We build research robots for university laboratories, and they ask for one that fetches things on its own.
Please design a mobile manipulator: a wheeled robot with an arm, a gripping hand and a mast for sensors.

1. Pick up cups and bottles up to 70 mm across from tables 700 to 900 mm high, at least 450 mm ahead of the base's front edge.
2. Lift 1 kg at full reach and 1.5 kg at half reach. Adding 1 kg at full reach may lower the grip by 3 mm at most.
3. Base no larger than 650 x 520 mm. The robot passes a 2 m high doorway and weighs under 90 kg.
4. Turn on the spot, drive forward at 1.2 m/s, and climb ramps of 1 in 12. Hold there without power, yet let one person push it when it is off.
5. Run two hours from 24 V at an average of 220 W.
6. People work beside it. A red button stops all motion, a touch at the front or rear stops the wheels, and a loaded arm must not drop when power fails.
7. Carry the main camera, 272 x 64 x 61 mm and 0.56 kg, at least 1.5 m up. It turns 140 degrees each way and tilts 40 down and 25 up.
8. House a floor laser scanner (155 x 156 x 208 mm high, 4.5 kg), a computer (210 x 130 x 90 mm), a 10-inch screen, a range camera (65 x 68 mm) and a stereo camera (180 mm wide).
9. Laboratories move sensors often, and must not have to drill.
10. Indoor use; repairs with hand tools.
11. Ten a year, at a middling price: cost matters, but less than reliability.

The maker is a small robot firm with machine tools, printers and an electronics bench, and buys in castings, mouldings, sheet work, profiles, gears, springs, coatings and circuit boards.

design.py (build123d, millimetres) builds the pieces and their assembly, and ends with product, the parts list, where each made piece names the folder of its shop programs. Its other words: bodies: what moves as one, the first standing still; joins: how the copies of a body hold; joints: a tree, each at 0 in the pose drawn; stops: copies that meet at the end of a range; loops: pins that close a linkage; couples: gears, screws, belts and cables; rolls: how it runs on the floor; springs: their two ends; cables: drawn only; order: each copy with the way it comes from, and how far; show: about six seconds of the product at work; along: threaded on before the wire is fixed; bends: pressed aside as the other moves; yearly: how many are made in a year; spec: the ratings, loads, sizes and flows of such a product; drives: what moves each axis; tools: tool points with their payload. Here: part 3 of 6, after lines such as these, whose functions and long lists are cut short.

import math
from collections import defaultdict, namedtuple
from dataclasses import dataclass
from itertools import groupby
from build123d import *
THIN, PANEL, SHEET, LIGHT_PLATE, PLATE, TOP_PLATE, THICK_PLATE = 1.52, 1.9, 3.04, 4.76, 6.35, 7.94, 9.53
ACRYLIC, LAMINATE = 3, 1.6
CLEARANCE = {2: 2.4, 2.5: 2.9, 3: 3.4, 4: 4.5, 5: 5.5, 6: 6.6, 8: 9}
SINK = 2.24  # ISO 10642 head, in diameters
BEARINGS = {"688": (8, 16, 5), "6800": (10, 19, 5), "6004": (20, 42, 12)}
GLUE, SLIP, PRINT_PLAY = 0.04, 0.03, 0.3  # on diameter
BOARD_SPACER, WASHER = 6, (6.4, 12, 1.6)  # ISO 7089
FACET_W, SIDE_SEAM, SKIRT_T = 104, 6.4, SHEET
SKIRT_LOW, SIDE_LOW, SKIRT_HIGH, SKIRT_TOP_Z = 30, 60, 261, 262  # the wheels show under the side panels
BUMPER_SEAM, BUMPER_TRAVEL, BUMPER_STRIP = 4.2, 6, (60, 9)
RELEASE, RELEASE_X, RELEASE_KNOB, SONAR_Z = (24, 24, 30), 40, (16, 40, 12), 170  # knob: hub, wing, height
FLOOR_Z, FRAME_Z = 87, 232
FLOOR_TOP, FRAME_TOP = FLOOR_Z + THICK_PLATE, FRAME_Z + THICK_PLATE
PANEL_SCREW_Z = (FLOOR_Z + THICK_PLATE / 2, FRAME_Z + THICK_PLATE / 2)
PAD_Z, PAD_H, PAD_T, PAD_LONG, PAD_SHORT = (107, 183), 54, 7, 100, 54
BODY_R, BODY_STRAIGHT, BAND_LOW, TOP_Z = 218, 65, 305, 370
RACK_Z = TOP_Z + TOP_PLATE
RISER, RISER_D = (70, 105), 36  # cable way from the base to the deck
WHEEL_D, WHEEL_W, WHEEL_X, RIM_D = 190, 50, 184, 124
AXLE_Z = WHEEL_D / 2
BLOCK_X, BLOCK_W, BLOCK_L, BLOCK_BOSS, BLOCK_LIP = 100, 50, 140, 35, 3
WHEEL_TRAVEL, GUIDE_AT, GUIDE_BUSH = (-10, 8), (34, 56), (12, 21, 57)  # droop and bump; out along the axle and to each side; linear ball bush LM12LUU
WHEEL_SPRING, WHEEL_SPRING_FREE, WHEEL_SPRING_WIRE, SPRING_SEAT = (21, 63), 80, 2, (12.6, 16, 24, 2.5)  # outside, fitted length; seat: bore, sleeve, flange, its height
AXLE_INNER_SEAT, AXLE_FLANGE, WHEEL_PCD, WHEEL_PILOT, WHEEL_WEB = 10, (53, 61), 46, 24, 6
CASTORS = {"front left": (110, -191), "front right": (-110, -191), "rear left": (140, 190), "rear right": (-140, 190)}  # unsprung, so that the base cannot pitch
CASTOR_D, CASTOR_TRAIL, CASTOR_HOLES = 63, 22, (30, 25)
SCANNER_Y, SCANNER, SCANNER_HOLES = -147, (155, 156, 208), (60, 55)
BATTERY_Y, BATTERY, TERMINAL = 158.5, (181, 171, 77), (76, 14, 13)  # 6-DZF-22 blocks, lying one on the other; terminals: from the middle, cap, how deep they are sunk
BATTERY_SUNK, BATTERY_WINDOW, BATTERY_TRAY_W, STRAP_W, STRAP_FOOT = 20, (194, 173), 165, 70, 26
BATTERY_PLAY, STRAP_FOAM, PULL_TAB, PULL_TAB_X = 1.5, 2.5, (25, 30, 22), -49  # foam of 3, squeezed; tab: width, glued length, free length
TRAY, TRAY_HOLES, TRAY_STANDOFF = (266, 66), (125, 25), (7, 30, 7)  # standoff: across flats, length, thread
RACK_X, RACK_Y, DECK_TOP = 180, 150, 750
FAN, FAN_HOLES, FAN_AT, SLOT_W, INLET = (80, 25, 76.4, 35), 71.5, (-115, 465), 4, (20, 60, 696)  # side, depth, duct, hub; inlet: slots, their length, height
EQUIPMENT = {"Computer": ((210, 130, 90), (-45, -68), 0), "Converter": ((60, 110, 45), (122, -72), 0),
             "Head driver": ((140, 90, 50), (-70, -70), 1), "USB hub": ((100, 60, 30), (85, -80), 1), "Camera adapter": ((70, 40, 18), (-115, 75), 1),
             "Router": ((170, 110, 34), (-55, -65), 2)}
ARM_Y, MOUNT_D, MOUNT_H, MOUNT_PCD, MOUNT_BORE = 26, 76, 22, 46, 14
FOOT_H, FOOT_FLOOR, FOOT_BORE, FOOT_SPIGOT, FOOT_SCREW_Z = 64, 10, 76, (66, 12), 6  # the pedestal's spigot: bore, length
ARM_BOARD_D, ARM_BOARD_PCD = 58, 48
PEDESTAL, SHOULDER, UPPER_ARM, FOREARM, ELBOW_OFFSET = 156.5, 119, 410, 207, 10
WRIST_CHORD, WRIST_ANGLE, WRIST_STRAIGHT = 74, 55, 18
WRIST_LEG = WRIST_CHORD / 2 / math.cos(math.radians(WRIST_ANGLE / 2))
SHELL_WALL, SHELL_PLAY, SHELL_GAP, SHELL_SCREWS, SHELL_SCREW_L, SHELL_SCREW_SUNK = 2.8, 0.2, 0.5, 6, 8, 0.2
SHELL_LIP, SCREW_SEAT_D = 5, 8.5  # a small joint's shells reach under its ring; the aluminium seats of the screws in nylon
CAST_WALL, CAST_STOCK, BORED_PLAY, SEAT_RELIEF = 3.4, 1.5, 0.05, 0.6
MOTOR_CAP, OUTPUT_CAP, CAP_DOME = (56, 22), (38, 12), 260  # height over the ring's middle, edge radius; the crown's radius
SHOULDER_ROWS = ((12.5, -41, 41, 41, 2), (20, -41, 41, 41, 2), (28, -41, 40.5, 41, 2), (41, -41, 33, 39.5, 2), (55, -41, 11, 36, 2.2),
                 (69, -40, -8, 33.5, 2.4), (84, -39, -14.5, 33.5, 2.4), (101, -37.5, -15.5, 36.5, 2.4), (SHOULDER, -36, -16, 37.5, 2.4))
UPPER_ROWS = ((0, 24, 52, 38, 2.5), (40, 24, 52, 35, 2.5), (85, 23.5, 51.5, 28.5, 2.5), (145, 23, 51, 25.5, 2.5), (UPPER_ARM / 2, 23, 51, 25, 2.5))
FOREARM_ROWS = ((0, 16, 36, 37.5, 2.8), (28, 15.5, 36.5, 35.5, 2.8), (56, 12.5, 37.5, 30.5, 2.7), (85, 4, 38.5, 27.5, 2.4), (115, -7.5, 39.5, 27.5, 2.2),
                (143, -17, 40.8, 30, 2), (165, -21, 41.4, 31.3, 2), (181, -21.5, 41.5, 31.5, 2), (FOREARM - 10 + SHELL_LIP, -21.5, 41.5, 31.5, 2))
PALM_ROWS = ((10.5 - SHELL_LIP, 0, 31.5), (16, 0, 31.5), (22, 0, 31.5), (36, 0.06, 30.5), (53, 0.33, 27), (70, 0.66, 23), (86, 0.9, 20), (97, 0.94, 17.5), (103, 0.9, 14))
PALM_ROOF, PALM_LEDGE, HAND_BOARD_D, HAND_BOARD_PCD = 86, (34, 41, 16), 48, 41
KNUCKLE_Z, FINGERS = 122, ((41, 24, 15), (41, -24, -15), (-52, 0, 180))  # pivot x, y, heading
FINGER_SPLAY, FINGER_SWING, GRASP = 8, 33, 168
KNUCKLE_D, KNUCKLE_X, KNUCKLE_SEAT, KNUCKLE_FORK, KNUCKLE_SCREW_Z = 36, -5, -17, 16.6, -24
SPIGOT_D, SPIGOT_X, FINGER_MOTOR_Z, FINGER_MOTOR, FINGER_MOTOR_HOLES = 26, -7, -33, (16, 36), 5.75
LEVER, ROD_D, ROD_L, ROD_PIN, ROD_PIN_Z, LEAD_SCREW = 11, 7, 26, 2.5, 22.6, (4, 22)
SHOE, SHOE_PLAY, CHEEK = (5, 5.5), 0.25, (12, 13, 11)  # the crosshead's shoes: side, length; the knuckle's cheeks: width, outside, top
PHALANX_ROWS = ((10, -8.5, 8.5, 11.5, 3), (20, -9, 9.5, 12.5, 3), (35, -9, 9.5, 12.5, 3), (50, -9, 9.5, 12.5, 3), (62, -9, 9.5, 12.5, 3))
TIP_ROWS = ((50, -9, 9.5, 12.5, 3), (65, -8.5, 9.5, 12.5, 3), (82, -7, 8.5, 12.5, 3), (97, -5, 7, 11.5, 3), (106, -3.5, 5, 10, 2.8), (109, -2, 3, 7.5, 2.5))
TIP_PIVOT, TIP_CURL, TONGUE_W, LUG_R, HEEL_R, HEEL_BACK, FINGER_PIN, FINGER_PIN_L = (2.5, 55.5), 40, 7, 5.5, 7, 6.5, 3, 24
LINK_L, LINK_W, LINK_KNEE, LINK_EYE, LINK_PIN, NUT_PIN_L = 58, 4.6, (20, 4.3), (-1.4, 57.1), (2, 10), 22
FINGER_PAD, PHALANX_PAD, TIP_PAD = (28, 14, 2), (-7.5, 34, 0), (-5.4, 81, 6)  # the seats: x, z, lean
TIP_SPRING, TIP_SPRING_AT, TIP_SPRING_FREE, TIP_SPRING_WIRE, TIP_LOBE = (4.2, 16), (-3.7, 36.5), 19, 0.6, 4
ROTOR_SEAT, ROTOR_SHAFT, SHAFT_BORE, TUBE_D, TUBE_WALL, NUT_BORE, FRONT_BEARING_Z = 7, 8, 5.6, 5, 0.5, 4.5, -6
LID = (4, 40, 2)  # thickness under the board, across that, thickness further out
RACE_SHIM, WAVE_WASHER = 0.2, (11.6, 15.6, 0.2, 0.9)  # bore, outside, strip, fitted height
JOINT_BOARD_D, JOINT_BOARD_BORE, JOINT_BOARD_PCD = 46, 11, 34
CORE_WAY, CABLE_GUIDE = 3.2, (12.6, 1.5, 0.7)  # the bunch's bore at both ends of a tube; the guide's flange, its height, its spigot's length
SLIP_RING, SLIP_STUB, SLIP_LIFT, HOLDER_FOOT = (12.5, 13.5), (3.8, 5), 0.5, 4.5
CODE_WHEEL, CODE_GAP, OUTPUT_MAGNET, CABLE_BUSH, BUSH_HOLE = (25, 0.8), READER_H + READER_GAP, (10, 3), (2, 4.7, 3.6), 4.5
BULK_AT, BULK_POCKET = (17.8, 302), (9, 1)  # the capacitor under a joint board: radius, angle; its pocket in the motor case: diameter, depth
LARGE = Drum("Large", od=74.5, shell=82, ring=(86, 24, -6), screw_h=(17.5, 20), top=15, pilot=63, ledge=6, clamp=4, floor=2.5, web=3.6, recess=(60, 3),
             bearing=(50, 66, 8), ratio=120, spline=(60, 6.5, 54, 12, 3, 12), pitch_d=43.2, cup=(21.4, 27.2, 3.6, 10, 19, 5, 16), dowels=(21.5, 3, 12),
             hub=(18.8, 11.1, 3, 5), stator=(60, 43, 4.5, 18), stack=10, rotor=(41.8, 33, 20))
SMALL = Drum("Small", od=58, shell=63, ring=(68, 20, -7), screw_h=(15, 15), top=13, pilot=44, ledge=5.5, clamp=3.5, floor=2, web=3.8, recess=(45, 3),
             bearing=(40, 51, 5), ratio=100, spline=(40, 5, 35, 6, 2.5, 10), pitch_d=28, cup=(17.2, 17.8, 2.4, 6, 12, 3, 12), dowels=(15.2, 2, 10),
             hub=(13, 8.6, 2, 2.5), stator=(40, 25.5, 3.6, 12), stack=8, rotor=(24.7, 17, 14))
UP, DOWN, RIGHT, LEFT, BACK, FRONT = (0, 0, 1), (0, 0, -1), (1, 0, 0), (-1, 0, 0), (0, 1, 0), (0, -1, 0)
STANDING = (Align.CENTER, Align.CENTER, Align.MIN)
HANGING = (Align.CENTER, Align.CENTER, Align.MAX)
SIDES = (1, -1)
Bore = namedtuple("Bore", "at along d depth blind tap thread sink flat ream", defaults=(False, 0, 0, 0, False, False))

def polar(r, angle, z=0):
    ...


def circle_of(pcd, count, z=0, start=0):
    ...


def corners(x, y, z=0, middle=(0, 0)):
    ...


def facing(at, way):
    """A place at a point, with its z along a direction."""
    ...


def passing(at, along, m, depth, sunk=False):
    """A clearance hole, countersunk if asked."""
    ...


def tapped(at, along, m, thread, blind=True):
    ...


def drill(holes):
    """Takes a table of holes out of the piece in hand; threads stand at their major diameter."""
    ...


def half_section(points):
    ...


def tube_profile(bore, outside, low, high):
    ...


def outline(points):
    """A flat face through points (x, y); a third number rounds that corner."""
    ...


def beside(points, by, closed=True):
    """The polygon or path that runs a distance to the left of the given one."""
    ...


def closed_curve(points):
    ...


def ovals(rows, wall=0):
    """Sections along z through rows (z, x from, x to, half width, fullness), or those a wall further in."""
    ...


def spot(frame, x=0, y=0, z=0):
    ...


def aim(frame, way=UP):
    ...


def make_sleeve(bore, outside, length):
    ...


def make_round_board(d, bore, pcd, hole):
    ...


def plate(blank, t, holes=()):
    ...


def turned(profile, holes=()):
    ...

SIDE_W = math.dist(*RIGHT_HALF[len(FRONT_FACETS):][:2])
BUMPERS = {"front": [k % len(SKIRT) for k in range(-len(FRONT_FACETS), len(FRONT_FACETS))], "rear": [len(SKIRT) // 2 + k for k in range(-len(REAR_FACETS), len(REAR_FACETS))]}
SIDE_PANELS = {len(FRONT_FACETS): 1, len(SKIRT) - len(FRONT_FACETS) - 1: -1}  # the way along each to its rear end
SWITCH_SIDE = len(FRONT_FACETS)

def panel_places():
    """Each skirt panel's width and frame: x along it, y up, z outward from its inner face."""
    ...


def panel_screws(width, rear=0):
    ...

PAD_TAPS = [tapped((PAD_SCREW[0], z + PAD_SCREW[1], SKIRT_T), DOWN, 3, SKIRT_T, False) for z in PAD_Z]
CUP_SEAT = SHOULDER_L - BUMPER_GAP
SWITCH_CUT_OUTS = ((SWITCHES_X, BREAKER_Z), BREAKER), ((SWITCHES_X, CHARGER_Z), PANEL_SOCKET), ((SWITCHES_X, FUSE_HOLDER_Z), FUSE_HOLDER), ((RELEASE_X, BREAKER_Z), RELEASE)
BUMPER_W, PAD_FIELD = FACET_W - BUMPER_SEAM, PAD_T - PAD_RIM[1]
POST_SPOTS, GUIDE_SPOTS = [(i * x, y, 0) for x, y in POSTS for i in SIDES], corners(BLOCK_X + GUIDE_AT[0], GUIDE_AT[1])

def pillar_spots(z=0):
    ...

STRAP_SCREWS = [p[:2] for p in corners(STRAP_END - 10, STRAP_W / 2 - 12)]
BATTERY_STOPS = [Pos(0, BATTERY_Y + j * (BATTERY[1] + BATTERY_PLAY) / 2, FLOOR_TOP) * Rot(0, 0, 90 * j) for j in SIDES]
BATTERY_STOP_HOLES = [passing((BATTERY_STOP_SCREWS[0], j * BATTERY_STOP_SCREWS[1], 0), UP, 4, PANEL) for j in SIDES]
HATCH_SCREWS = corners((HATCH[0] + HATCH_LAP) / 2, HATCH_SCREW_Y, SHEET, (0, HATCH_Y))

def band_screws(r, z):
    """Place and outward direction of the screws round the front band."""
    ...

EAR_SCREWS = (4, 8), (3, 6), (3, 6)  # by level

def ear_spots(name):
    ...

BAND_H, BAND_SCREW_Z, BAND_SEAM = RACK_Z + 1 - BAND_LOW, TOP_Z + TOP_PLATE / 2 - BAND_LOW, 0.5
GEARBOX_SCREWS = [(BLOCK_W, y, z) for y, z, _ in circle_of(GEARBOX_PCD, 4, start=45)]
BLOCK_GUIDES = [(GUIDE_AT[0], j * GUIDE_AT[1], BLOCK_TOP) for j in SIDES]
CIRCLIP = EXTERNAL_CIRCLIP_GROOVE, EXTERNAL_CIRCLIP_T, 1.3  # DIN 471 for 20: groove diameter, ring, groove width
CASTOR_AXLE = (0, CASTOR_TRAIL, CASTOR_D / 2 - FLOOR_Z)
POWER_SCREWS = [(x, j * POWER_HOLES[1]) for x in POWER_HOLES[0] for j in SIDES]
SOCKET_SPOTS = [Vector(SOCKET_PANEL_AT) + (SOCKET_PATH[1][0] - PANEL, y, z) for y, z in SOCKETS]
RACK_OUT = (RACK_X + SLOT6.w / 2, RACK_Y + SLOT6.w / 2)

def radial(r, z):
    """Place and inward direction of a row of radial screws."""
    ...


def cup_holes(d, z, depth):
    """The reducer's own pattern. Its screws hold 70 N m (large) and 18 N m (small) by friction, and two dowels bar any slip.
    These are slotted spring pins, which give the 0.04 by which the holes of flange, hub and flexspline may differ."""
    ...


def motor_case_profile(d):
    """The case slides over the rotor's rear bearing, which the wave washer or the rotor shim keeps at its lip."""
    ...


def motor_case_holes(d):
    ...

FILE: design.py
def bulk_pocket(d):
    return Bore(polar(*BULK_AT, d.lid), DOWN, *BULK_POCKET, True, flat=True)


def make_motor_case(d):
    return turned(motor_case_profile(d), [bulk_pocket(d), *motor_case_holes(d)])


def make_cable_tube(d):
    return make_sleeve(TUBE_D - 2 * TUBE_WALL, TUBE_D, d.tube)


def make_flange_bush():
    """The cores turn freely in it."""
    bore, outside, length = CORE_WAY / 2, BUSH_HOLE / 2 + 0.025, CABLE_BUSH[2]
    with BuildPart() as bush:
        revolve(Plane.XZ * outline([(bore, 0, 0.5), (outside, 0), (outside, length), (bore, length, 0.5)]), Axis.Z)
    return bush.part


def make_cable_guide():
    """Stands still in the board's bore, just over the turning tube. Its trumpet keeps the cores off the tube's rim and bends them at three diameters."""
    (flange, height, spigot), bore, seat = CABLE_GUIDE, CORE_WAY / 2, (JOINT_BOARD_BORE - PRINT_PLAY) / 2
    with BuildPart() as guide:
        revolve(Plane.XZ * outline([(bore, -spigot), (seat, -spigot), (seat, 0), (flange / 2, 0), (flange / 2, height, 0.5), (bore, height, height + spigot - 0.1)]), Axis.Z)
    return guide.part


def make_joint_ring(d, lip=0):
    """Slides over the drum and is shut in between the two shells, whose lips it covers."""
    (od, width, _), bore, over = d.ring, d.r + SHELL_PLAY / 2, d.shell / 2 + PRINT_PLAY
    half = [(bore, width / 2 - lip), *[(over, width / 2 - lip), (over, width / 2)] * bool(lip), (od / 2, width / 2, 1.5)]
    with BuildPart() as ring:
        revolve(Plane.XZ * outline(half + [(r, -z, *edge) for r, z, *edge in half[::-1]]), Axis.Z)
    return ring.part


def make_roller_ring(d, inner):
    bore, od, w = d.bearing
    track, v = (bore + od) / 4, w / 5
    race = [(track - 0.25, 0), (track - 0.25, w / 2 - v), (track + v - 0.25, w / 2), (track - 0.25, w / 2 + v), (track - 0.25, w)]
    seat = (bore if inner else od) / 2
    return turned([(seat, 0, 0.3), *[(r + 0.2 * (not inner), z) for r, z in race], (seat, w, 0.3)])


def make_race_shim(d):
    return make_sleeve(d.bearing[0] + 0.1, 2 * d.collar, RACE_SHIM)


def make_circular_spline(d):
    od, w, pcd, count, m, _ = d.spline
    return turned([(d.pitch_d * 0.501, 0), (od / 2, 0, 0.4), (od / 2, w, 0.4), (d.pitch_d * 0.501, w)], [passing(p, UP, m, w) for p in circle_of(pcd, count)])


def make_flexspline(d):
    r, t, low, boss = 0.4965 * d.pitch_d, 0.5, -d.cup[0], d.cup[1] / 2
    cup = [(d.cup[3] / 2, low), (boss, low), (boss, low + 1), (r - 0.2, low + 1, 1.2), (r - 0.2, -t), (r, 0), (r, d.spline[1]), (r - 0.2 - t, d.spline[1]),
           (r - 0.2 - t, low + 1 + t, 0.9), (boss, low + 1 + t), (boss, d.nut_low), (d.cup[3] / 2, d.nut_low)]
    return turned(cup, cup_holes(d, low, d.cup[2]))


def wave_taps(d):
    z = (d.spline[1] + d.hub[1]) / 2
    return [tapped(polar(d.hub[0] / 2, a, z), polar(-1, a), d.hub[2], (d.hub[0] - ROTOR_SHAFT) / 2 + 0.4, False) for a in (0, 90)]


def make_wave_generator(d):
    w, r, track = d.spline[1] - 0.3, 0.4965 * d.pitch_d - 0.8, 0.41 * d.pitch_d
    return turned([(ROTOR_SHAFT / 2, 0), (r, 0), (r, w), (track + 0.8, w), (track + 0.8, w - 2), (track - 0.8, w - 2), (track - 0.8, w), (d.hub[0] / 2, w),
                   (d.hub[0] / 2, d.hub[1]), (ROTOR_SHAFT / 2, d.hub[1])], wave_taps(d))


def make_stator(d):
    od, bore, ends, slots = d.stator
    with BuildPart() as stator:
        revolve(half_section(tube_profile(bore, od, 0, d.stack)), Axis.Z)
        revolve(half_section([(bore / 2 + 1.3, -ends, 1), (od / 2 - 1.6, -ends, 1), (od / 2 - 1.6, d.stack + ends, 1), (bore / 2 + 1.3, d.stack + ends, 1)]), Axis.Z)
        with PolarLocations(bore / 2, slots):
            Box(2, 1.2, d.stack, align=STANDING, mode=Mode.SUBTRACT)
    return stator.part


def make_rotor(d):
    (od, bore, poles), length = d.rotor, d.stack + 2 * (d.stack_z - d.rotor_z)
    with BuildPart() as rotor:
        revolve(half_section(tube_profile(bore, od, 0, length)), Axis.Z)
        with PolarLocations(od / 2, poles):
            Box(4, 0.5, length, align=STANDING, mode=Mode.SUBTRACT)
    return rotor.part


def make_code_wheel():
    """Its hub stands on the rear bearing's inner ring, which sets the reader's gap."""
    bore, top = (ROTOR_SHAFT + GLUE) / 2, LID[0] + BOARD_SPACER - BEARINGS["688"][2] - CODE_GAP
    return turned([(bore, 0), (5.2, 0), (5.2, top - CODE_WHEEL[1]), (CODE_WHEEL[0] / 2, top - CODE_WHEEL[1]), (CODE_WHEEL[0] / 2, top), (bore, top)])


def make_slip_ring(rotor):
    (d, length), (stub, stub_l) = SLIP_RING, SLIP_STUB
    if rotor:
        return turned([(0, -stub_l), (stub / 2, -stub_l, 0.3), (stub / 2, 0), (3.9, 0), (3.9, length - 2.1), (0, length - 2.1)])
    return turned([(4, 0), (d / 2, 0), (d / 2, length, 0.3), (0, length), (0, length - 2), (4, length - 2)])


def make_slip_ring_holder():
    """Stands over the board's parts on the board's three screws. Its holes are wide, so that the tube centres it before they are tightened."""
    bore, top, feet = (SLIP_RING[0] + PRINT_PLAY) / 2, SLIP_LIFT + SLIP_RING[1], circle_of(JOINT_BOARD_PCD, 3, start=90)
    with BuildPart() as holder:
        with BuildSketch(Plane.XY.offset(HOLDER_FOOT)):
            with PolarLocations(JOINT_BOARD_PCD / 4, 3, 90):
                Rectangle(JOINT_BOARD_PCD / 2, 4)
            Circle(bore + 0.5, mode=Mode.SUBTRACT)
        extrude(amount=-1.6)
        revolve(half_section([(bore, HOLDER_FOOT - 1.6, 0.4), (bore + 1.5, HOLDER_FOOT - 1.6), (bore + 1.5, top + 1), (bore - 1.5, top + 1), (bore - 1.5, top), (bore, top)]), Axis.Z)
        with Locations(*feet):
            Cylinder(2.6, HOLDER_FOOT, align=STANDING)
        drill([Bore(p, UP, CLEARANCE[2] + PRINT_PLAY, HOLDER_FOOT) for p in feet])
    return holder.part


def make_joint_board():
    return make_round_board(JOINT_BOARD_D, JOINT_BOARD_BORE, JOINT_BOARD_PCD, 2.2)


# ================================================================ arm links
PLUG_THREAD = 12
MOUNT_HOLES = [passing(p, UP, 6, MOUNT_H) for p in circle_of(MOUNT_PCD, 4, 0, 45)]
MOUNT_HOLES += [Bore((0, -MOUNT_D / 2, MOUNT_H / 2), BACK, 20, 3, True, flat=True), Bore((0, -MOUNT_D / 2, MOUNT_H / 2), BACK, 11, MOUNT_D / 2 - 3, tap=PLUG_THREAD, thread=14)]


def mount_profile():
    return [(MOUNT_BORE / 2, 0, 1), (MOUNT_D / 2, 0, 0.5), (MOUNT_D / 2, MOUNT_H, 0.5), (MOUNT_BORE / 2, MOUNT_H, 1)]


def make_arm_mount():
    return turned(mount_profile(), MOUNT_HOLES)


def make_arm_plug():
    with BuildPart() as plug:
        revolve(half_section([(4, -8), (PLUG_THREAD / 2, -8), (PLUG_THREAD / 2, 0), (9.5, 0), (9.5, 6), (10.5, 6), (10.5, 20, 1), (9.5, 20), (9.5, 36), (5.5, 42), (4, 42)]), Axis.Z)
        with Locations((0, 0, 13)):
            with PolarLocations(10.5, 12):
                Cylinder(1, 11, mode=Mode.SUBTRACT)
    return plug.part


def make_arm_board():
    return make_round_board(ARM_BOARD_D, 10, ARM_BOARD_PCD, 2.2)


def shell_screws(d, frame, h, skip=None):
    """The tops of the radial screws' heads, h along the frame's z; each place has z outward. Their cones leave no lash."""
    return [frame * facing(p, [-v for v in way]) for k, (p, way) in enumerate(radial(d.shell / 2 - SHELL_SCREW_SUNK, h)) if k != skip]


def shell_holes(*rows):
    return [Bore(spot(p, z=SHELL_SCREW_SUNK), aim(p, DOWN), CLEARANCE[3], 4.5, sink=SINK * 3 + 2 * SHELL_SCREW_SUNK) for row in rows for p in row]


def screw_seat_l(d):
    return (d.shell - d.od) / 2 - SHELL_SCREW_SUNK


def screw_seat_profile(d):
    return [(0, -screw_seat_l(d)), (SCREW_SEAT_D / 2, -screw_seat_l(d), 0.2), (SCREW_SEAT_D / 2, 0, 0.2), (0, 0)]


def screw_seat_bore(d):
    return [passing((0, 0, 0), DOWN, 3, screw_seat_l(d), True)]


def make_screw_seat(d):
    """Bonded into a nylon shell, with the drum as its jig. It stands on the drum, so that the screw's preload goes through metal alone."""
    return turned(screw_seat_profile(d), screw_seat_bore(d))


def screw_seat_holes(*rows, clear=1):
    return [Bore(spot(p, z=clear), aim(p, DOWN), SCREW_SEAT_D + PRINT_PLAY, clear + 5.5) for row in rows for p in row]


def seat_bore(d, frame, start, depth, play=SHELL_PLAY, relief=0):
    """The bore that takes a drum, with its lead-in; relief: how far it runs clear of the housing before it grips the flange."""
    r, face = d.r + play / 2, d.ring[0] / 2 + 0.5
    mouth = r + SEAT_RELIEF / 2 * bool(relief)
    step = [(mouth, relief), (r, relief)] * bool(relief)
    section = [(0, start - CAST_STOCK), (face, start - CAST_STOCK), (face, start), (mouth, start, 0.5), *step, (r, depth), (0, depth)]
    revolve(frame * half_section(section), Axis(frame), mode=Mode.SUBTRACT)


def joint_cap(frame, start, size, wall=0, side_wall=None, mode=Mode.ADD):
    """The domed end of a link over a large drum, or the room in it."""
    height, edge, r = size[0] - wall, size[1] - wall, LARGE.shell / 2 - (side_wall or wall)
    crown = [(x, height - CAP_DOME + math.sqrt(CAP_DOME**2 - x**2)) for x in (r, r / 2, 0)]
    section = Face(Wire([*Wire.make_polygon([crown[2], (0, start - edge), (r, start - edge), crown[0]], close=False).edges(), Edge.make_three_point_arc(*crown)]))
    section = section.fillet_2d(edge, [section.vertices().sort_by_distance(crown[0])[0]]) & outline(tube_profile(0, 2 * LARGE.shell, start, 2 * height))
    revolve(frame * Plane.XZ.location * section.face(), Axis(frame), mode=mode)


def output_depth(d):
    return d.middle - d.face


LARGE_EDGE, SMALL_EDGE = LARGE.ring[1] / 2, SMALL.ring[1] / 2 - SHELL_LIP
PEDESTAL_SHELL = PEDESTAL - LARGE_EDGE - FOOT_H
TURNED_OVER = Rot(180, 0, 0)
TO_LEFT, TO_RIGHT = Rot(0, -90, 0), Rot(0, 90, 0)
WRIST_END = Pos(0, 0, WRIST_LEG) * Rot(0, WRIST_ANGLE, 0) * Pos(0, 0, WRIST_LEG)
FOREARM_END = Pos(-ELBOW_OFFSET, 0, FOREARM)
SHOULDER_SIDE, UPPER_ENDS = Pos(0, 0, SHOULDER) * TO_LEFT, [Pos(0, 0, z) * TO_RIGHT for z in (0, UPPER_ARM)]
# a large drum's seats, from the ring's middle: mouth, depth
MOTOR_SEAT, OUTPUT_SEAT, OUTPUT_RELIEF = (LARGE_EDGE, LARGE.top - LARGE.middle), (LARGE_EDGE + SHELL_GAP, output_depth(LARGE)), LARGE.middle - LARGE.bottom + 0.3
SMALL_RELIEF, CORED_R = SMALL.middle - SMALL.bottom + 0.3, LARGE.r - CAST_STOCK
# each shell's screws: at its near end, at its far end
PEDESTAL_SCREWS = shell_screws(LARGE, Pos(), -FOOT_SCREW_Z), shell_screws(LARGE, Pos(), PEDESTAL - FOOT_H - LARGE.screw_h[0])
SHOULDER_SCREWS = shell_screws(LARGE, Pos(), LARGE.screw_h[1]), shell_screws(LARGE, SHOULDER_SIDE, LARGE.screw_h[1], 3)
UPPER_SCREWS = [shell_screws(LARGE, end, LARGE.screw_h[0]) for end in UPPER_ENDS]
FOREARM_SCREWS = shell_screws(LARGE, TO_LEFT, LARGE.screw_h[1], 0), shell_screws(SMALL, FOREARM_END, -SMALL.screw_h[0])
WRIST_SCREWS = shell_screws(SMALL, Pos(), SMALL.screw_h[1]), shell_screws(SMALL, WRIST_END, -SMALL.screw_h[0])
PALM_SCREWS = shell_screws(SMALL, Pos(), SMALL.screw_h[1])
FOOT_HOLES = [tapped(p, UP, 6, FOOT_FLOOR, False) for p in circle_of(MOUNT_PCD, 4, 0, 45)] + [tapped(p, UP, 2, FOOT_FLOOR, False) for p in circle_of(ARM_BOARD_PCD, 3, 0, 90)]
FOOT_HOLES += shell_holes([Pos(0, 0, FOOT_H) * p for p in PEDESTAL_SCREWS[0]])
PEDESTAL_HOLES = [tapped(p, way, 3, (FOOT_BORE - FOOT_SPIGOT[0]) / 2 + 0.2, False) for p, way in radial(FOOT_BORE / 2, -FOOT_SCREW_Z)] + shell_holes(PEDESTAL_SCREWS[1])


def foot_profile():
    r, bore = LARGE.shell / 2, FOOT_BORE / 2
    return [(MOUNT_BORE / 2, 0, 1), (r - 7, 0), (r, 12), (r, FOOT_H), (bore, FOOT_H, 0.5), (bore, FOOT_FLOOR, 4), (MOUNT_BORE / 2, FOOT_FLOOR)]


def make_arm_foot():
    return turned(foot_profile(), FOOT_HOLES)


def pedestal_profile():
    r, seat, spigot, (bore, length) = LARGE.shell / 2, LARGE.r + BORED_PLAY / 2, (FOOT_BORE - BORED_PLAY) / 2, FOOT_SPIGOT
    return [(bore / 2, -length, 0.5), (spigot, -length, 0.5), (spigot, 0), (r, 0), (r, PEDESTAL_SHELL), (seat, PEDESTAL_SHELL, 0.5), (seat, 4), (bore / 2, 0)]


def make_pedestal_shell():
    return turned(pedestal_profile(), PEDESTAL_HOLES)

def shoulder_form(cored=False):
    """The outside of the shoulder's casting, or the room that its core leaves."""
    wall, start = CAST_WALL * cored, OUTPUT_SEAT[0]
    with BuildPart() as form:
        loft(ovals(SHOULDER_ROWS, wall))
        if cored:  # leaves the waist's seat and its shoulder
            revolve(half_section(tube_profile(2 * CORED_R, LARGE.shell, 0, OUTPUT_SEAT[1] + CAST_WALL)), Axis.Z, mode=Mode.SUBTRACT)
        joint_cap(SHOULDER_SIDE, start, OUTPUT_CAP, wall, cored * (LARGE.shell / 2 - CORED_R))
    return form.part


def make_shoulder_shell():
    with BuildPart() as shell:
        add(shoulder_form())
        add(shoulder_form(cored=True), mode=Mode.SUBTRACT)
        for end in (Pos(), SHOULDER_SIDE):
            seat_bore(LARGE, end, *OUTPUT_SEAT, BORED_PLAY, OUTPUT_RELIEF)
        drill(shell_holes(*SHOULDER_SCREWS))
    return shell.part


def upper_arm_form(cored=False):
    """The outside of the upper arm's casting, or the room that its core leaves."""
    rows, wall = UPPER_ROWS + tuple((UPPER_ARM - z, *rest) for z, *rest in UPPER_ROWS[-2::-1]), CAST_WALL * cored
    with BuildPart() as form:
        loft(ovals(rows, wall))
        for end in UPPER_ENDS:
            joint_cap(end, MOTOR_SEAT[cored], MOTOR_CAP, wall)
    return form.part


def make_upper_arm_shell():
    with BuildPart() as shell:
        add(upper_arm_form())
        add(upper_arm_form(cored=True), mode=Mode.SUBTRACT)
        for end in UPPER_ENDS:
            seat_bore(LARGE, end, *MOTOR_SEAT, BORED_PLAY)
        drill(shell_holes(*UPPER_SCREWS))
    return shell.part


def make_forearm_shell():
    rows, start = [(z, -x1, -x0, half, n) for z, x0, x1, half, n in FOREARM_ROWS], OUTPUT_SEAT[0]
    with BuildPart() as shell:
        loft(ovals(rows))
        joint_cap(TO_LEFT, start, OUTPUT_CAP)
        loft(ovals(rows, SHELL_WALL), mode=Mode.SUBTRACT)
        joint_cap(TO_LEFT, start + 2, OUTPUT_CAP, SHELL_WALL, 5, Mode.SUBTRACT)
        seat_bore(LARGE, TO_LEFT, *OUTPUT_SEAT, relief=OUTPUT_RELIEF)
        seat_bore(SMALL, FOREARM_END * TURNED_OVER, SMALL_EDGE, 27)
        first, *others, last = FOREARM_SCREWS[0]
        drill(screw_seat_holes(others, FOREARM_SCREWS[1]) + screw_seat_holes((first, last), clear=16))  # the two next to the limb run out past it
    return shell.part


def make_wrist_shell():
    bend = (WRIST_LEG - WRIST_STRAIGHT) / math.tan(math.radians(WRIST_ANGLE / 2))
    with BuildSketch(Plane.XY.offset(WRIST_STRAIGHT)) as section:
        Circle(SMALL.shell / 2)
        Circle(SMALL.r + SHELL_PLAY / 2, mode=Mode.SUBTRACT)
    with BuildPart() as shell:
        revolve(section.sketch, Axis((bend, 0, WRIST_STRAIGHT), BACK), WRIST_ANGLE)
        for end, start, relief in ((Pos(), SMALL_EDGE + SHELL_GAP, SMALL_RELIEF), (WRIST_END * TURNED_OVER, SMALL_EDGE, 0)):
            revolve(end * half_section(tube_profile(SMALL.od, SMALL.shell, start, WRIST_STRAIGHT)), Axis(end))
            seat_bore(SMALL, end, start, WRIST_STRAIGHT, relief=relief)
        drill(screw_seat_holes(*WRIST_SCREWS))
    return shell.part


# ================================================================ hand
# A finger's frame stands on its pivot: z along the knuckle, x outward, y the pivot's axis.
KNUCKLES = [Pos(x, y, KNUCKLE_Z) * Rot(0, 0, heading) * Rot(0, FINGER_SPLAY, 0) for x, y, heading in FINGERS]
KNUCKLE_SCREW = facing((SPIGOT_X + SPIGOT_D / 2 + 3, 0, KNUCKLE_SCREW_Z), RIGHT)
LINK_Y = TONGUE_W / 2 + PRINT_PLAY
LINK_ROOM = LINK_Y + THIN + PRINT_PLAY


def link_ends(angle):
    """The link's pins in the nut and in the straight fingertip, with the finger swung outward by an angle."""
    x, _, z = spot(Rot(0, angle, 0), LINK_EYE[0], 0, LINK_EYE[1])
    return Vector(-LEVER, 0, z - math.sqrt(LINK_L**2 - (x + LEVER) ** 2)), Vector(x, 0, z)


def palm_sections(rows, wall=0):
    """Rounded triangles that wrap a lobe under each knuckle."""
    lobes = [Vector(*spot(k, KNUCKLE_X, 0, KNUCKLE_SEAT)[:2]) for k in KNUCKLES]
    out = []
    for z, spread, r in rows:
        points = []
        for way in map(Vector, circle_of(2, 36, start=5)):
            pull = [math.exp(way.dot(c) / 9) for c in lobes]
            points.append(sum((c * w for c, w in zip(lobes, pull)), Vector()) * (spread / sum(pull)) + way * (r - wall) + Vector(0, 0, z))
        out.append(closed_curve(points))
    return out


def make_palm():
    low, high, bore = PALM_LEDGE
    with BuildPart() as room:
        loft(palm_sections([row for row in PALM_ROWS if row[0] <= PALM_ROOF], 3.2))
        revolve(half_section(tube_profile(2 * bore, 2 * SMALL.od, low + 1.5, high)), Axis.Z, mode=Mode.SUBTRACT)  # leaves the board's ledge
        with Locations(*circle_of(HAND_BOARD_PCD, 3, low, 90)):
            Cylinder(2.7, 2, align=STANDING, mode=Mode.SUBTRACT)
    with BuildPart() as palm:
        loft(palm_sections(PALM_ROWS))
        for k in KNUCKLES:
            socket = outline([(0, KNUCKLE_SEAT - 44), (11, KNUCKLE_SEAT - 44), (KNUCKLE_D / 2 + 2.5, KNUCKLE_SEAT - 14, 30), (KNUCKLE_D / 2 + 1.5, KNUCKLE_SEAT), (0, KNUCKLE_SEAT)])
            revolve(k * Pos(KNUCKLE_X, 0, 0) * Plane.XZ.location * socket, Axis(k * Pos(KNUCKLE_X, 0, 0)))
        add(room.part, mode=Mode.SUBTRACT)
        seat_bore(SMALL, Pos(), SMALL_EDGE + SHELL_GAP, output_depth(SMALL), relief=SMALL_RELIEF)
        with Locations(*KNUCKLES):
            with Locations((SPIGOT_X, 0, FINGER_MOTOR_Z - 8)):
                Cylinder((SPIGOT_D + PRINT_PLAY) / 2, 30, align=STANDING, mode=Mode.SUBTRACT)
            with Locations((KNUCKLE_X, 0, KNUCKLE_SEAT + 0.01)):
                Cylinder(KNUCKLE_D / 2 + 0.4, 10, align=STANDING, mode=Mode.SUBTRACT)
        with Locations(*[k * KNUCKLE_SCREW for k in KNUCKLES]):
            Cylinder(CLEARANCE[3] / 2, 6, align=HANGING, mode=Mode.SUBTRACT)
            Cylinder(3.3, 9, align=STANDING, mode=Mode.SUBTRACT)
        drill(screw_seat_holes(PALM_SCREWS) + [Bore(p, UP, 1.7, high - low) for p in circle_of(HAND_BOARD_PCD, 3, low, 90)])
    return palm.part


def make_hand_board():
    return make_round_board(HAND_BOARD_D, 8, HAND_BOARD_PCD, 2.4)


def make_knuckle():
    """The grooves in its cheeks take the links' side thrust over the whole stroke, and the back of its fork stops the open finger with 4 mm of thread still in the nut."""
    (width, outside, top), r, wall, floor, clear = CHEEK, KNUCKLE_D / 2, FINGER_MOTOR_Z + 2.5, -11, HEEL_R + 2 * PRINT_PLAY
    swing = math.radians(FINGER_SWING)
    stop = [(clear, (clear * math.cos(swing) - HEEL_BACK) / math.sin(swing)), tuple(spot(Rot(0, FINGER_SWING, 0), HEEL_BACK, 0, 20)[::2])]
    with BuildPart() as knuckle:
        revolve(Pos(KNUCKLE_X, 0, 0) * Plane.XZ.location * outline([(0, KNUCKLE_SEAT), (r, KNUCKLE_SEAT), (r, -7, 12), (r - 3, 3, 3), (0, 3)]), Axis((KNUCKLE_X, 0, 0), UP))
        Cylinder(6.5, 2 * outside, rotation=(90, 0, 0))
        extrude(Plane.XZ * outline([(-LEVER + i * width / 2, *corner) for i in SIDES for corner in [(floor,), (top, 2)][::i]]), outside, both=True)
        with Locations((SPIGOT_X, 0, FINGER_MOTOR_Z)):
            Cylinder(SPIGOT_D / 2, KNUCKLE_SEAT - FINGER_MOTOR_Z, align=STANDING)
        extrude(Plane.XZ * outline([(-30, floor), (clear, floor), *stop, (-30, stop[1][1])]), KNUCKLE_FORK / 2, both=True, mode=Mode.SUBTRACT)
        with Locations((-LEVER, 0, floor)):
            Box(SHOE[0] + SHOE_PLAY, NUT_PIN_L + 2 * PRINT_PLAY, top - floor, align=STANDING, mode=Mode.SUBTRACT)
        drill([Bore((-LEVER, 0, wall), UP, ROD_D + PRINT_PLAY, 20), Bore((-LEVER, 0, wall), DOWN, 5, 3), Bore((0, -r, 0), BACK, FINGER_PIN, KNUCKLE_D),
               *[Bore((-LEVER, j * FINGER_MOTOR_HOLES, wall), UP, 4.4, 20) for j in SIDES], *[passing((-LEVER, j * FINGER_MOTOR_HOLES, wall), DOWN, 2, 3) for j in SIDES],
               Bore((SPIGOT_X + SPIGOT_D / 2, 0, KNUCKLE_SCREW_Z), LEFT, 2.3, 8.5, True)])
    return knuckle.part


def finger_pad_blank(play=0):
    with BuildSketch() as blank:
        RectangleRounded(FINGER_PAD[0] + play, FINGER_PAD[1] + play, 4)
    return blank.sketch


def make_finger_pad():
    return plate(finger_pad_blank(), FINGER_PAD[2])


def pad_seat(x, z, lean):
    return Pos(x, 0, z) * Rot(0, lean, 0) * TO_LEFT


TIP_ROOT = TIP_ROWS[0][0]
TIP_HINGE = Pos(TIP_PIVOT[0], 0, TIP_PIVOT[1])
CURLED = TIP_HINGE * Rot(0, -TIP_CURL, 0) * TIP_HINGE.inverse()
SPRING_LOBE = Pos(TIP_SPRING_AT[0], 0, TIP_SPRING_AT[1] + TIP_SPRING[1] + TIP_LOBE - 0.8) * Rot(90, 0, 0)  # the spring's end lies in a recess in it


def make_phalanx():
    (x, z), half = TIP_PIVOT, KNUCKLE_FORK / 2 - PRINT_PLAY
    with BuildPart() as phalanx:
        loft(ovals(PHALANX_ROWS))
        with Locations(Rot(0, FINGER_SWING, 0) * Pos(0, 0, CHEEK[2] + 2 * PRINT_PLAY)):  # its shoulders pass over the knuckle's cheeks
            with GridLocations(1, 2 * half + 10, 1, 2):
                Box(40, 10, 15, align=HANGING, mode=Mode.SUBTRACT)
        with BuildSketch(Plane.XZ):  # heel
            Circle(HEEL_R)
            Rectangle(2 * HEEL_BACK, 13, align=(Align.CENTER, Align.MIN))
        extrude(amount=half, both=True)
        with BuildSketch(Plane.XZ):  # leaves the tip's two lugs
            with Locations((0, TIP_ROOT)):
                Rectangle(30, 20, align=(Align.CENTER, Align.MIN))
            with Locations((x, z - 5)):
                SlotCenterToCenter(10, 2 * LUG_R, rotation=90, mode=Mode.SUBTRACT)
        extrude(amount=15, both=True, mode=Mode.SUBTRACT)
        with BuildSketch(Plane.XZ):  # room between them
            with Locations((0, TIP_ROOT)):
                Rectangle(30, 20, align=(Align.CENTER, Align.MIN))
            with Locations(TIP_PIVOT):
                Circle(LUG_R + 0.7)
            with Locations(tuple(spot(CURLED * SPRING_LOBE)[::2])):
                Circle(TIP_LOBE + PRINT_PLAY)
        extrude(amount=LINK_ROOM, both=True, mode=Mode.SUBTRACT)
        for y in (TONGUE_W / 2, -LINK_ROOM):  # the links' slots
            extrude(Plane.XZ.offset(-y) * outline([(-15, -2), (-7.6, -2), (-0.3, 15), (1.6, z), (-15, z)]), LINK_ROOM - TONGUE_W / 2, dir=BACK, mode=Mode.SUBTRACT)
        extrude(pad_seat(*PHALANX_PAD) * finger_pad_blank(2 * PRINT_PLAY), 5, mode=Mode.SUBTRACT)
        drill([Bore((0, -15, 0), BACK, FINGER_PIN + PRINT_PLAY, 30), Bore((x, -15, z), BACK, FINGER_PIN, 30), Bore((TIP_SPRING_AT[0], 0, TIP_SPRING_AT[1]), UP, TIP_SPRING[0] + 0.8, 15)])
    return phalanx.part


def make_fingertip():
    """Its spring holds it straight against the phalanx's back. Once the phalanx lies on the object, the links curl it round."""
    x, z = TIP_PIVOT
    with BuildPart() as tip:
        loft(ovals(TIP_ROWS))
        extrude(pad_seat(*TIP_PAD) * finger_pad_blank(2 * PRINT_PLAY), 5, mode=Mode.SUBTRACT)
        with Locations(CURLED.inverse() * Pos(0, 0, TIP_ROOT)):  # it curls until this face lies on the phalanx
            Box(40, 40, 15, align=HANGING, mode=Mode.SUBTRACT)
        with Locations(SPRING_LOBE):
            Cylinder(TIP_LOBE, TONGUE_W)
        with BuildSketch(Plane.XZ.offset(TONGUE_W / 2), Plane.XZ.offset(-15)):  # beside the tongue: room for the lugs and the links
            with Locations(TIP_PIVOT):
                Circle(LUG_R + 0.4)
            with Locations(LINK_EYE):
                Circle(LINK_W / 2 + 0.4)
            with Locations((0, z + 3)):
                Rectangle(30, 20, align=(Align.CENTER, Align.MAX))
        extrude(amount=15 - TONGUE_W / 2, mode=Mode.SUBTRACT)
        drill([Bore((x, -LINK_Y, z), BACK, FINGER_PIN + PRINT_PLAY, 2 * LINK_Y), Bore((LINK_EYE[0], -LINK_Y, LINK_EYE[1]), BACK, LINK_PIN[0] + PRINT_PLAY, 2 * LINK_Y),
               Bore((TIP_SPRING_AT[0], 0, TIP_SPRING_AT[1]), UP, TIP_SPRING[0] + 0.8, TIP_SPRING[1])])
    return tip.part


def link_blank():
    """It is cranked, to lie within the phalanx."""
    path = [(0, 0), LINK_KNEE, (LINK_L, 0)]
    sides = [beside(path, i * LINK_W / 2, False) for i in SIDES]
    with BuildSketch() as blank:
        add(outline([p for a, knee, b in (sides[0], sides[1][::-1]) for p in (a, (*knee, 10), b)]))
        Circle(LINK_W / 2 + 0.5)
        with Locations(path[-1]):
            Circle(LINK_W / 2)
    return blank.sketch


LINK_HOLES = [Bore((x, 0, THIN), DOWN, d, THIN, ream=True) for x, d in ((0, ROD_PIN + SLIP), (LINK_L, LINK_PIN[0] - 0.02))]


def make_finger_link():
    return plate(link_blank(), THIN, LINK_HOLES)


def make_tip_spring():
    return make_sleeve(TIP_SPRING[0] - 2 * TIP_SPRING_WIRE, *TIP_SPRING)


def rod_profile():
    return [(0, 0), (ROD_D / 2, 0, 0.3), (ROD_D / 2, ROD_L, 0.8), (0, ROD_L)]


ROD_HOLES = [Bore((0, 0, 0), UP, 3.3, ROD_L, tap=LEAD_SCREW[0], thread=20), Bore((0, -ROD_D / 2, ROD_PIN_Z), BACK, ROD_PIN + SLIP, ROD_D, ream=True)]


def make_push_nut():
    return turned(rod_profile(), ROD_HOLES)


SHOE_BORE = [Bore((0, 0, SHOE[1]), DOWN, ROD_PIN + SLIP, SHOE[1], ream=True)]


def make_crosshead_shoe():
    with BuildPart() as shoe:
        Box(SHOE[0], SHOE[0], SHOE[1], align=STANDING)
        drill(SHOE_BORE)
    return shoe.part


def finger_motor_taps():
    return [tapped((0, j * FINGER_MOTOR_HOLES, 0), DOWN, 2, 4.5) for j in SIDES]


def make_finger_motor():
    r, length, shaft = FINGER_MOTOR[0] / 2, FINGER_MOTOR[1], LEAD_SCREW[0] / 2 + 0.05
    return turned([(0, -length), (r, -length, 1), (r, 0, 0.3), (shaft, 0), (shaft, -8), (0, -8)], finger_motor_taps())


# ================================================================ where each copy goes, on which body, and in which order
PLACES, BODIES, JOINS, SCREWS = defaultdict(list), defaultdict(list), [], {}
JOINTS, COUPLES, LOOPS, DRIVES, STOPS, SPRINGS, BENDS, ROLLING = [], [], [], [], [], [], [], []
CHASSIS = "chassis"
BODIES[CHASSIS] = []


class Bench:
    """A group of copies that is put together aside; the last one is the robot."""

    def __init__(self, name):
        self.name, self.steps = name, []

    def step(self, names, way=None, travel=60, **how):
        self.steps.append({"put": names, **({"from": list(way), "travel": travel} if way else {}), **how})

    def note(self, piece, place, body):
        PLACES[piece].append(place)
        BODIES[body].append(f"{piece}-{len(PLACES[piece])}")
        return BODIES[body][-1]

    def put(self, piece, place, way=None, travel=60, body=CHASSIS, join=(), **how):
        """One copy, or a list of them; join: how it is held, and to which copies."""
        names = [self.note(piece, p, body) for p in (place if isinstance(place, list) else [place])]
        self.step(names, way, travel, **how)
        JOINS.extend([name, other, join[0]] for name in names for other in join[1:])
        return names if isinstance(place, list) else names[0]

    def unit(self, parts, way=None, travel=60):
        """The parts (piece, place, body) of one bought unit, in one step."""
        names = [self.note(*part) for part in parts]
        self.step(names, way, travel)
        return names

    def bearing(self, kind, place, way, outer_body, inner_body, seat=None, travel=60):
        outer, inner = self.unit([(f"{kind} outer ring", place, outer_body), (f"{kind} inner ring", place, inner_body)], way, travel)
        JOINS.extend([[outer, seat, "press"]] if seat else [])
        return outer, inner

    def screws(self, kind, m, length, places, body=CHASSIS, clear=4, aside=None):
        """Each place has its z toward the head; clear: how far the tip starts above the seat; aside: the side that it is brought from."""
        piece = f"{kind} screw M{m}x{length}"
        SCREWS[piece] = kind, m, length
        for way, alike in groupby(places, key=lambda p: [round(v, 4) + 0.0 for v in aim(p)]):
            if aside:
                self.put(piece, list(alike), body=body, path=[[v * (length + clear) for v in way], [60 * v for v in aside]])
            else:
                self.put(piece, list(alike), way, length + clear, body)

    def take(self, group, way=None, travel=100, **how):
        self.steps.append({"group": group.name, "steps": group.steps})
        self.step([f"@{group.name}"], way, travel, **how)


def heads(frame, points, way=UP):
    return [frame * facing(p, way) for p in points]


def slot(at, out, run):
    return Location(Plane(at, x_dir=Vector(run).cross(Vector(out)), z_dir=out))


def lying(at, run):
    """A profile's place: along run, with its y up."""
    return Location(Plane(at, x_dir=Vector(UP).cross(Vector(run)), z_dir=run))


def hinge(name, on, moves, frame, axis=UP, **more):
    JOINTS.append({"name": name, "type": "hinge", "on": on, "moves": moves, "at": spot(frame), "axis": aim(frame, axis), **more})


def fit_board(bench, piece, frame, points, m, body=CHASSIS, holder=None):
    """A board on spacers, over the tapped holes at points; a slip ring's holder goes under the same screws."""
    bench.put(f"Spacer M{m}", [frame * Pos(*p[:2]) for p in points], aim(frame), 90, body)
    board = bench.put(piece, frame * Pos(0, 0, BOARD_SPACER), aim(frame), 90, body)
    length, seat = 6 + 2 * m, BOARD_SPACER + LAMINATE
    if holder:
        bench.take(holder, aim(frame), 20)
        length, seat = 16, seat + HOLDER_FOOT
    bench.screws("Cap", m, length, [frame * Pos(*p[:2], seat) for p in points], body, 80)
    return board


ORIGIN = Pos()
ROBOT = Bench("robot")


def fit_drive_unit(side, frame):
    """Its shafts stand between the floor plate and the frame ring. With their screws and the side panel off, it slides out sideways."""
    bench, axle_at, unit, wheel = Bench(f"{side} drive unit"), frame * TO_RIGHT, f"{side} drive", f"{side} wheel"
    out, back, width, tops = aim(frame, RIGHT), aim(frame, LEFT), BEARINGS["6004"][2], [frame * Pos(p) for p in BLOCK_GUIDES]
    block = bench.put("Axle block", frame, body=unit)
    bench.put("Guide bush", [p * Pos(0, 0, -GUIDE_BUSH[2]) for p in tops], UP, 70, unit, ("glue", block))
    races = [bench.bearing("Axle bearing", axle_at * Pos(0, 0, AXLE_INNER_SEAT), back, unit, wheel, block)[1]]
    spindle = Bench(f"{side} axle")
    axle = spindle.put("Axle", axle_at, body=wheel)
    races.append(spindle.bearing("Axle bearing", axle_at * Pos(0, 0, BLOCK_W - width), back, unit, wheel)[1])
    bench.take(spindle, out, 70)  # a tube backs the first bearing's inner ring from the motor's side, so no force passes through the balls
    JOINS.extend([axle, race, "press"] for race in races)
    bench.put("Axle circlip", axle_at * Pos(0, 0, AXLE_INNER_SEAT - CIRCLIP[1]), back, 30, wheel, ("snap", axle))
    motor = bench.unit([("Gear motor", axle_at, unit), ("Gear motor shaft", axle_at, wheel)], back, 50)
    bench.screws("Cap", 5, 50, heads(frame, [(x - 6, y, z) for x, y, z in GEARBOX_SCREWS], RIGHT), unit)
    ROBOT.take(bench, out, 360)
    feet = [Pos(*spot(p)[:2], FLOOR_TOP) for p in tops]
    ROBOT.put("Guide shaft", feet, UP, 90)
    ROBOT.screws("Button", 6, 20, [p * facing((0, 0, -THICK_PLATE), DOWN) for p in feet])
    seats = ROBOT.put("Spring seat", tops, UP, 70, unit, ("glue", block))
    ends = [p * Pos(0, 0, SPRING_SEAT[3]) for p in tops]
    springs = ROBOT.put("Wheel spring", ends, UP, 70, unit)
    _, tyre = ROBOT.unit([("Wheel rim", axle_at, wheel), ("Tyre", axle_at, wheel)], out, 80)
    ROBOT.screws("Button", 6, 12, heads(axle_at, circle_of(WHEEL_PCD, 4, AXLE_FLANGE[1] + WHEEL_WEB)), wheel)
    JOINTS.append({"name": unit, "type": "slide", "on": CHASSIS, "moves": unit, "at": spot(tops[0], z=-GUIDE_BUSH[2] / 2), "axis": list(UP), "range": list(WHEEL_TRAVEL)})
    SPRINGS.extend({"copy": spring, "from": [unit, spot(p)], "to": [CHASSIS, spot(p, z=WHEEL_SPRING[1])]} for spring, p in zip(springs, ends))
    hinge(wheel, unit, wheel, Pos(spot(axle_at, z=WHEEL_X - BLOCK_X)), RIGHT)
    # 20 to 1 at 80%: 0.31 N m at 5 A, twice that at 10 A. The brakes hold 6 N m each, twice what a 1 in 12 ramp asks, and stop the robot at 1.6 m/s2:
    # 53 N m about the front castors, where 72 would lift the rear ones with the loaded arm stretched out. The board ramps the speed at 1 m/s2; the peak is for sills
    DRIVES.append({"joint": wheel, "by": motor, "rated": 5, "peak": 10, "speed": 1080, "brake": True})
    ROLLING.append([wheel, tyre])
    return unit, block, seats[0]


def fit_castor(end, frame):
    fork, wheel, axle = f"{end} castor", f"{end} castor wheel", frame * Pos(CASTOR_AXLE) * TO_RIGHT
    names = ROBOT.unit([("Castor plate", frame, CHASSIS), ("Castor fork", frame, fork), ("Castor wheel", axle, wheel)], DOWN)
    ROBOT.screws("Button", 6, 10, heads(frame, corners(*CASTOR_HOLES, -2.5), DOWN))
    hinge(fork, CHASSIS, fork, frame * Pos(0, 0, -11))
    hinge(wheel, fork, wheel, axle)
    ROLLING.append([wheel, names[2]])


def fit_bumper(number, at, plates, piece="Bumper panel", pads=None, seam=1, screw=1):
    """Two rubber switch strips hold the panel out against its screws' heads; a push of 2 mm squeezes them shut. Nothing fixed stands within its travel.
    It is the last guard, for creeping: the scanner, and at the rear a sonar in each panel, brake the base from speed. seam, screw: the sides on which its pads start and are screwed."""
    name, spots = f"bumper {number}", [at * Pos(*p) for p in panel_screws(FACET_W)]
    strips = [ROBOT.put("Bumper strip", at * Pos(0, z), aim(at), join=("glue", edge)) for z, edge in zip(PANEL_SCREW_Z, plates)]
    bench = Bench(name)
    panel = bench.put(piece, at if screw > 0 else at * Pos(0, 0, SKIRT_T) * Rot(0, 180, 0), body=name)
    cups = bench.put("Bumper cup", spots, aim(at, DOWN), 10, name, ("glue", panel))
    if piece == "Rear bumper panel":
        bench.put("Sonar", at * Pos(0, SONAR_Z, SKIRT_T), aim(at), 30, name, ("snap", panel))
    ROBOT.take(bench, aim(at), 40)
    guides = ROBOT.put("Shoulder screw", [p * Pos(0, 0, CUP_SEAT) for p in spots], aim(at), 30)
    if pads:
        ROBOT.put(pads, [at * Pos(seam * BUMPER_W / 2, z, SKIRT_T) * Rot(0, 0, 90 + 90 * seam) for z in PAD_Z], aim(at), body=name, join=("glue", panel))
        ROBOT.screws("Countersunk", 3, 8, [at * Pos(screw * h.at[0], h.at[1], SKIRT_T + PAD_FIELD) for h in PAD_TAPS], name)
    JOINTS.append({"name": name, "type": "slide", "on": CHASSIS, "moves": name, "at": spot(spots[0], z=CUP_SEAT), "axis": aim(at, DOWN), "range": [0, BUMPER_TRAVEL]})
    STOPS.extend([{"joint": name, "at": 0, "between": [cups[0], guides[0]]}, {"joint": name, "at": BUMPER_TRAVEL, "between": [cups[0], plates[0]]}])
    BENDS.extend([strip, panel] for strip in strips)


TRAY_AT = Pos(0, 0, FRAME_Z - TRAY_STANDOFF[1] - SHEET)
BREAKER_AT, CHARGER_AT, FUSE_HOLDER_AT, RELEASE_AT = (panel_places()[SWITCH_SIDE][1] * Pos(*at, SKIRT_T) for at, _ in SWITCH_CUT_OUTS)
BATTERIES = [Pos(0, BATTERY_Y, FLOOR_TOP - BATTERY_SUNK + k * BATTERY[2]) for k in range(2)]
DRIVES_AT = {side: Rot(0, 0, turn) * Pos(BLOCK_X, 0, AXLE_Z) for side, turn in (("left", 0), ("right", 180))}


def fit_batteries():
    """With the two middle rear bumpers and the rear stop off, the upper one is drawn out by its tab under the frame ring, and the lower is lifted out of its tray after it."""
    tunnel, at = Bench("battery strap"), Pos(0, BATTERY_Y, FLOOR_TOP + PANEL)
    ROBOT.put("Battery tray", Pos(0, BATTERY_Y, FLOOR_TOP), UP)
    strap = tunnel.put("Battery strap", at)
    tunnel.put("Battery foam", at, DOWN, 140, join=("glue", strap))
    ROBOT.take(tunnel, UP)
    ROBOT.screws("Button", 6, 12, heads(at, [(*p, THIN) for p in STRAP_SCREWS]))
    for place, way in zip(BATTERIES, ({"path": [[0, 0, BATTERY_SUNK + 5], [0, 220, 0]]}, {"way": BACK, "travel": 220})):
        battery = ROBOT.put("Battery", place, **way)
        ROBOT.put("Pull tab", place * Location(Plane((PULL_TAB_X, BATTERY[1] / 2, BATTERY[2] - 10), x_dir=UP, z_dir=BACK)), BACK, join=("glue", battery))
    for stop in BATTERY_STOPS:
        ROBOT.put("Battery stop", stop, UP, 150)
        ROBOT.screws("Button", 4, 10, [stop * Pos(*h.at[:2], PANEL) for h in BATTERY_STOP_HOLES])


def fit_switches(panel):
    """A quarter turn of the release knob draws both brakes off by cables, without power, and the robot can be pushed. Its switch keeps the drives off meanwhile."""
    out = aim(BREAKER_AT)
    breaker, _ = ROBOT.unit([("Main switch", BREAKER_AT, CHASSIS), ("Main switch rocker", BREAKER_AT, "rocker")], out)
    release = ROBOT.unit([("Brake release", RELEASE_AT, CHASSIS), ("Brake release knob", RELEASE_AT, "release knob")], out)
    JOINS.extend([unit, panel, "snap"] for unit in (breaker, release[0]))
    hinge("main switch", CHASSIS, "rocker", BREAKER_AT, RIGHT, range=[-14, 0])
    hinge("brake release", CHASSIS, "release knob", RELEASE_AT, range=[0, 90], holds_by=release)
    ROBOT.put("Charging socket", CHARGER_AT, out, join=("snap", panel))
    ROBOT.put("Charging fuse holder", FUSE_HOLDER_AT, out, join=("snap", panel))


def fit_base():
    under = Pos(0, 0, FLOOR_Z)
    floor = ROBOT.put("Floor", under)
    fit_batteries()
    drives = [fit_drive_unit(*drive) for drive in DRIVES_AT.items()]
    for end, at in CASTORS.items():
        fit_castor(end, Pos(*at, FLOOR_Z))
    ROBOT.put("Laser scanner", Pos(0, SCANNER_Y, FLOOR_TOP), UP)
    ROBOT.screws("Button", 6, 16, heads(under, corners(*SCANNER_HOLES, middle=(0, SCANNER_Y)), DOWN))

    frame = Bench("frame")
    ring = frame.put("Frame ring", Pos(0, 0, FRAME_Z))
    frame.put("Tray standoff", heads(TRAY_AT, corners(*TRAY_HOLES, SHEET + TRAY_STANDOFF[1]), DOWN), DOWN, 15)
    frame.put("Board tray", TRAY_AT, DOWN)
    frame.screws("Button", 4, 10, heads(TRAY_AT, corners(*TRAY_HOLES), DOWN))
    frame.put("Chassis post", [Pos(x, y, FLOOR_TOP) for x, y, _ in POST_SPOTS], DOWN)
    frame.screws("Button", 6, 20, heads(Pos(0, 0, FRAME_TOP), POST_SPOTS))
    frame.put("Pillar spacer", [Pos(p) for p in pillar_spots(FRAME_TOP)], UP)
    lid = frame.put("Skirt top", Pos(0, 0, SKIRT_TOP_Z), UP)
    frame.put("Riser grommet", Pos(*RISER, SKIRT_TOP_Z + SHEET), UP, join=("press", lid))
    frame.put("Pillar", [Pos(p) for p in pillar_spots(SKIRT_TOP_Z + SHEET)], UP)
    frame.screws("Cap", 6, 45, heads(ORIGIN, pillar_spots(FRAME_Z), DOWN))
    ROBOT.take(frame, UP, 220)
    ROBOT.screws("Button", 6, 20, heads(under, POST_SPOTS, DOWN) + heads(Pos(0, 0, FRAME_TOP), GUIDE_SPOTS))
    for unit, block, seat in drives:
        STOPS.extend({"joint": unit, "at": end, "between": pair} for end, pair in zip(WHEEL_TRAVEL, ([block, floor], [seat, ring])))
    fit_board(ROBOT, "Base board", TRAY_AT * Pos(0, 0, SHEET), POWER_SCREWS, 3)

    pads = {2: ("Mirrored short pad", 1, 1), 3: ("Long pad", -1, 1), 4: ("Mirrored long pad", 1, -1), 5: ("Short pad", -1, -1)}
    for number, k in enumerate(BUMPERS["front"] + BUMPERS["rear"], 1):
        piece = "Rear bumper panel" if k in BUMPERS["rear"] else "Padded bumper panel" if number in pads else "Bumper panel"
        fit_bumper(number, panel_places()[k][1], (floor, ring), piece, *pads.get(number, ()))
    for k, rear in SIDE_PANELS.items():
        at = panel_places()[k][1]
        panel = ROBOT.put("Switch panel" if k == SWITCH_SIDE else "Side panel", at, aim(at))
        ROBOT.screws("Button", 4, 10, [at * Pos(*p, SKIRT_T) for p in panel_screws(SIDE_W, rear)])
        if k == SWITCH_SIDE:
            fit_switches(panel)
    ROBOT.put("Fuse cover", Pos(0, 0, SKIRT_TOP_Z + SHEET), UP)  # with the body bands and this off, every socket and fuse lies open, and the board lifts out
    ROBOT.screws("Button", 3, 6, heads(Pos(0, 0, SKIRT_TOP_Z + THIN), HATCH_SCREWS))
    top = ROBOT.put("Top plate", Pos(0, 0, TOP_Z), UP)
    ROBOT.put("Riser grommet", Pos(*RISER, RACK_Z), UP, join=("press", top))
    ROBOT.screws("Countersunk", 6, 20, heads(ORIGIN, pillar_spots(RACK_Z)))
    for turn in (0, 180):
        at = Rot(0, 0, turn) * Pos(0, 0, BAND_LOW)
        ROBOT.put("Body band", at, aim(at, FRONT), 300)
        ROBOT.screws("Button", 3, 8, [at * facing(*s) for s in band_screws(BODY_R, BAND_SCREW_Z)])


def with_nuts(piece, place, nut, nuts, travel):
    """A profile with its slot nuts (point, outward direction) slid in from the far end."""
    bench = Bench(f"{piece.lower()} {len(PLACES[piece]) + 1}")
    bench.profile = bench.put(piece, place)
    bench.put(nut, [slot(at, out, aim(place)) for at, out in nuts], aim(place), travel)
    return bench


def fit_equipment(level, z):
    for name, (_, (x, y), where) in EQUIPMENT.items():
        if where == level:
            ROBOT.put(name, Pos(x, y, z), UP)
            ROBOT.screws("Button", *EAR_SCREWS[level], heads(ORIGIN, [(*p, z + 3) for p in ear_spots(name)]))

ARM_AT = Pos(0, ARM_Y, DECK_TOP)
FOOT_AT = ARM_AT * Pos(0, 0, MOUNT_H)
PLUG_AT = ARM_AT * facing((0, 3 - MOUNT_D / 2, MOUNT_H / 2), FRONT)


SOCKETS_AT = [lying(p, LEFT) for p in SOCKET_SPOTS]
FAN_PLACE = lying((FAN_AT[0], RACK_OUT[1], FAN_AT[1]), BACK)
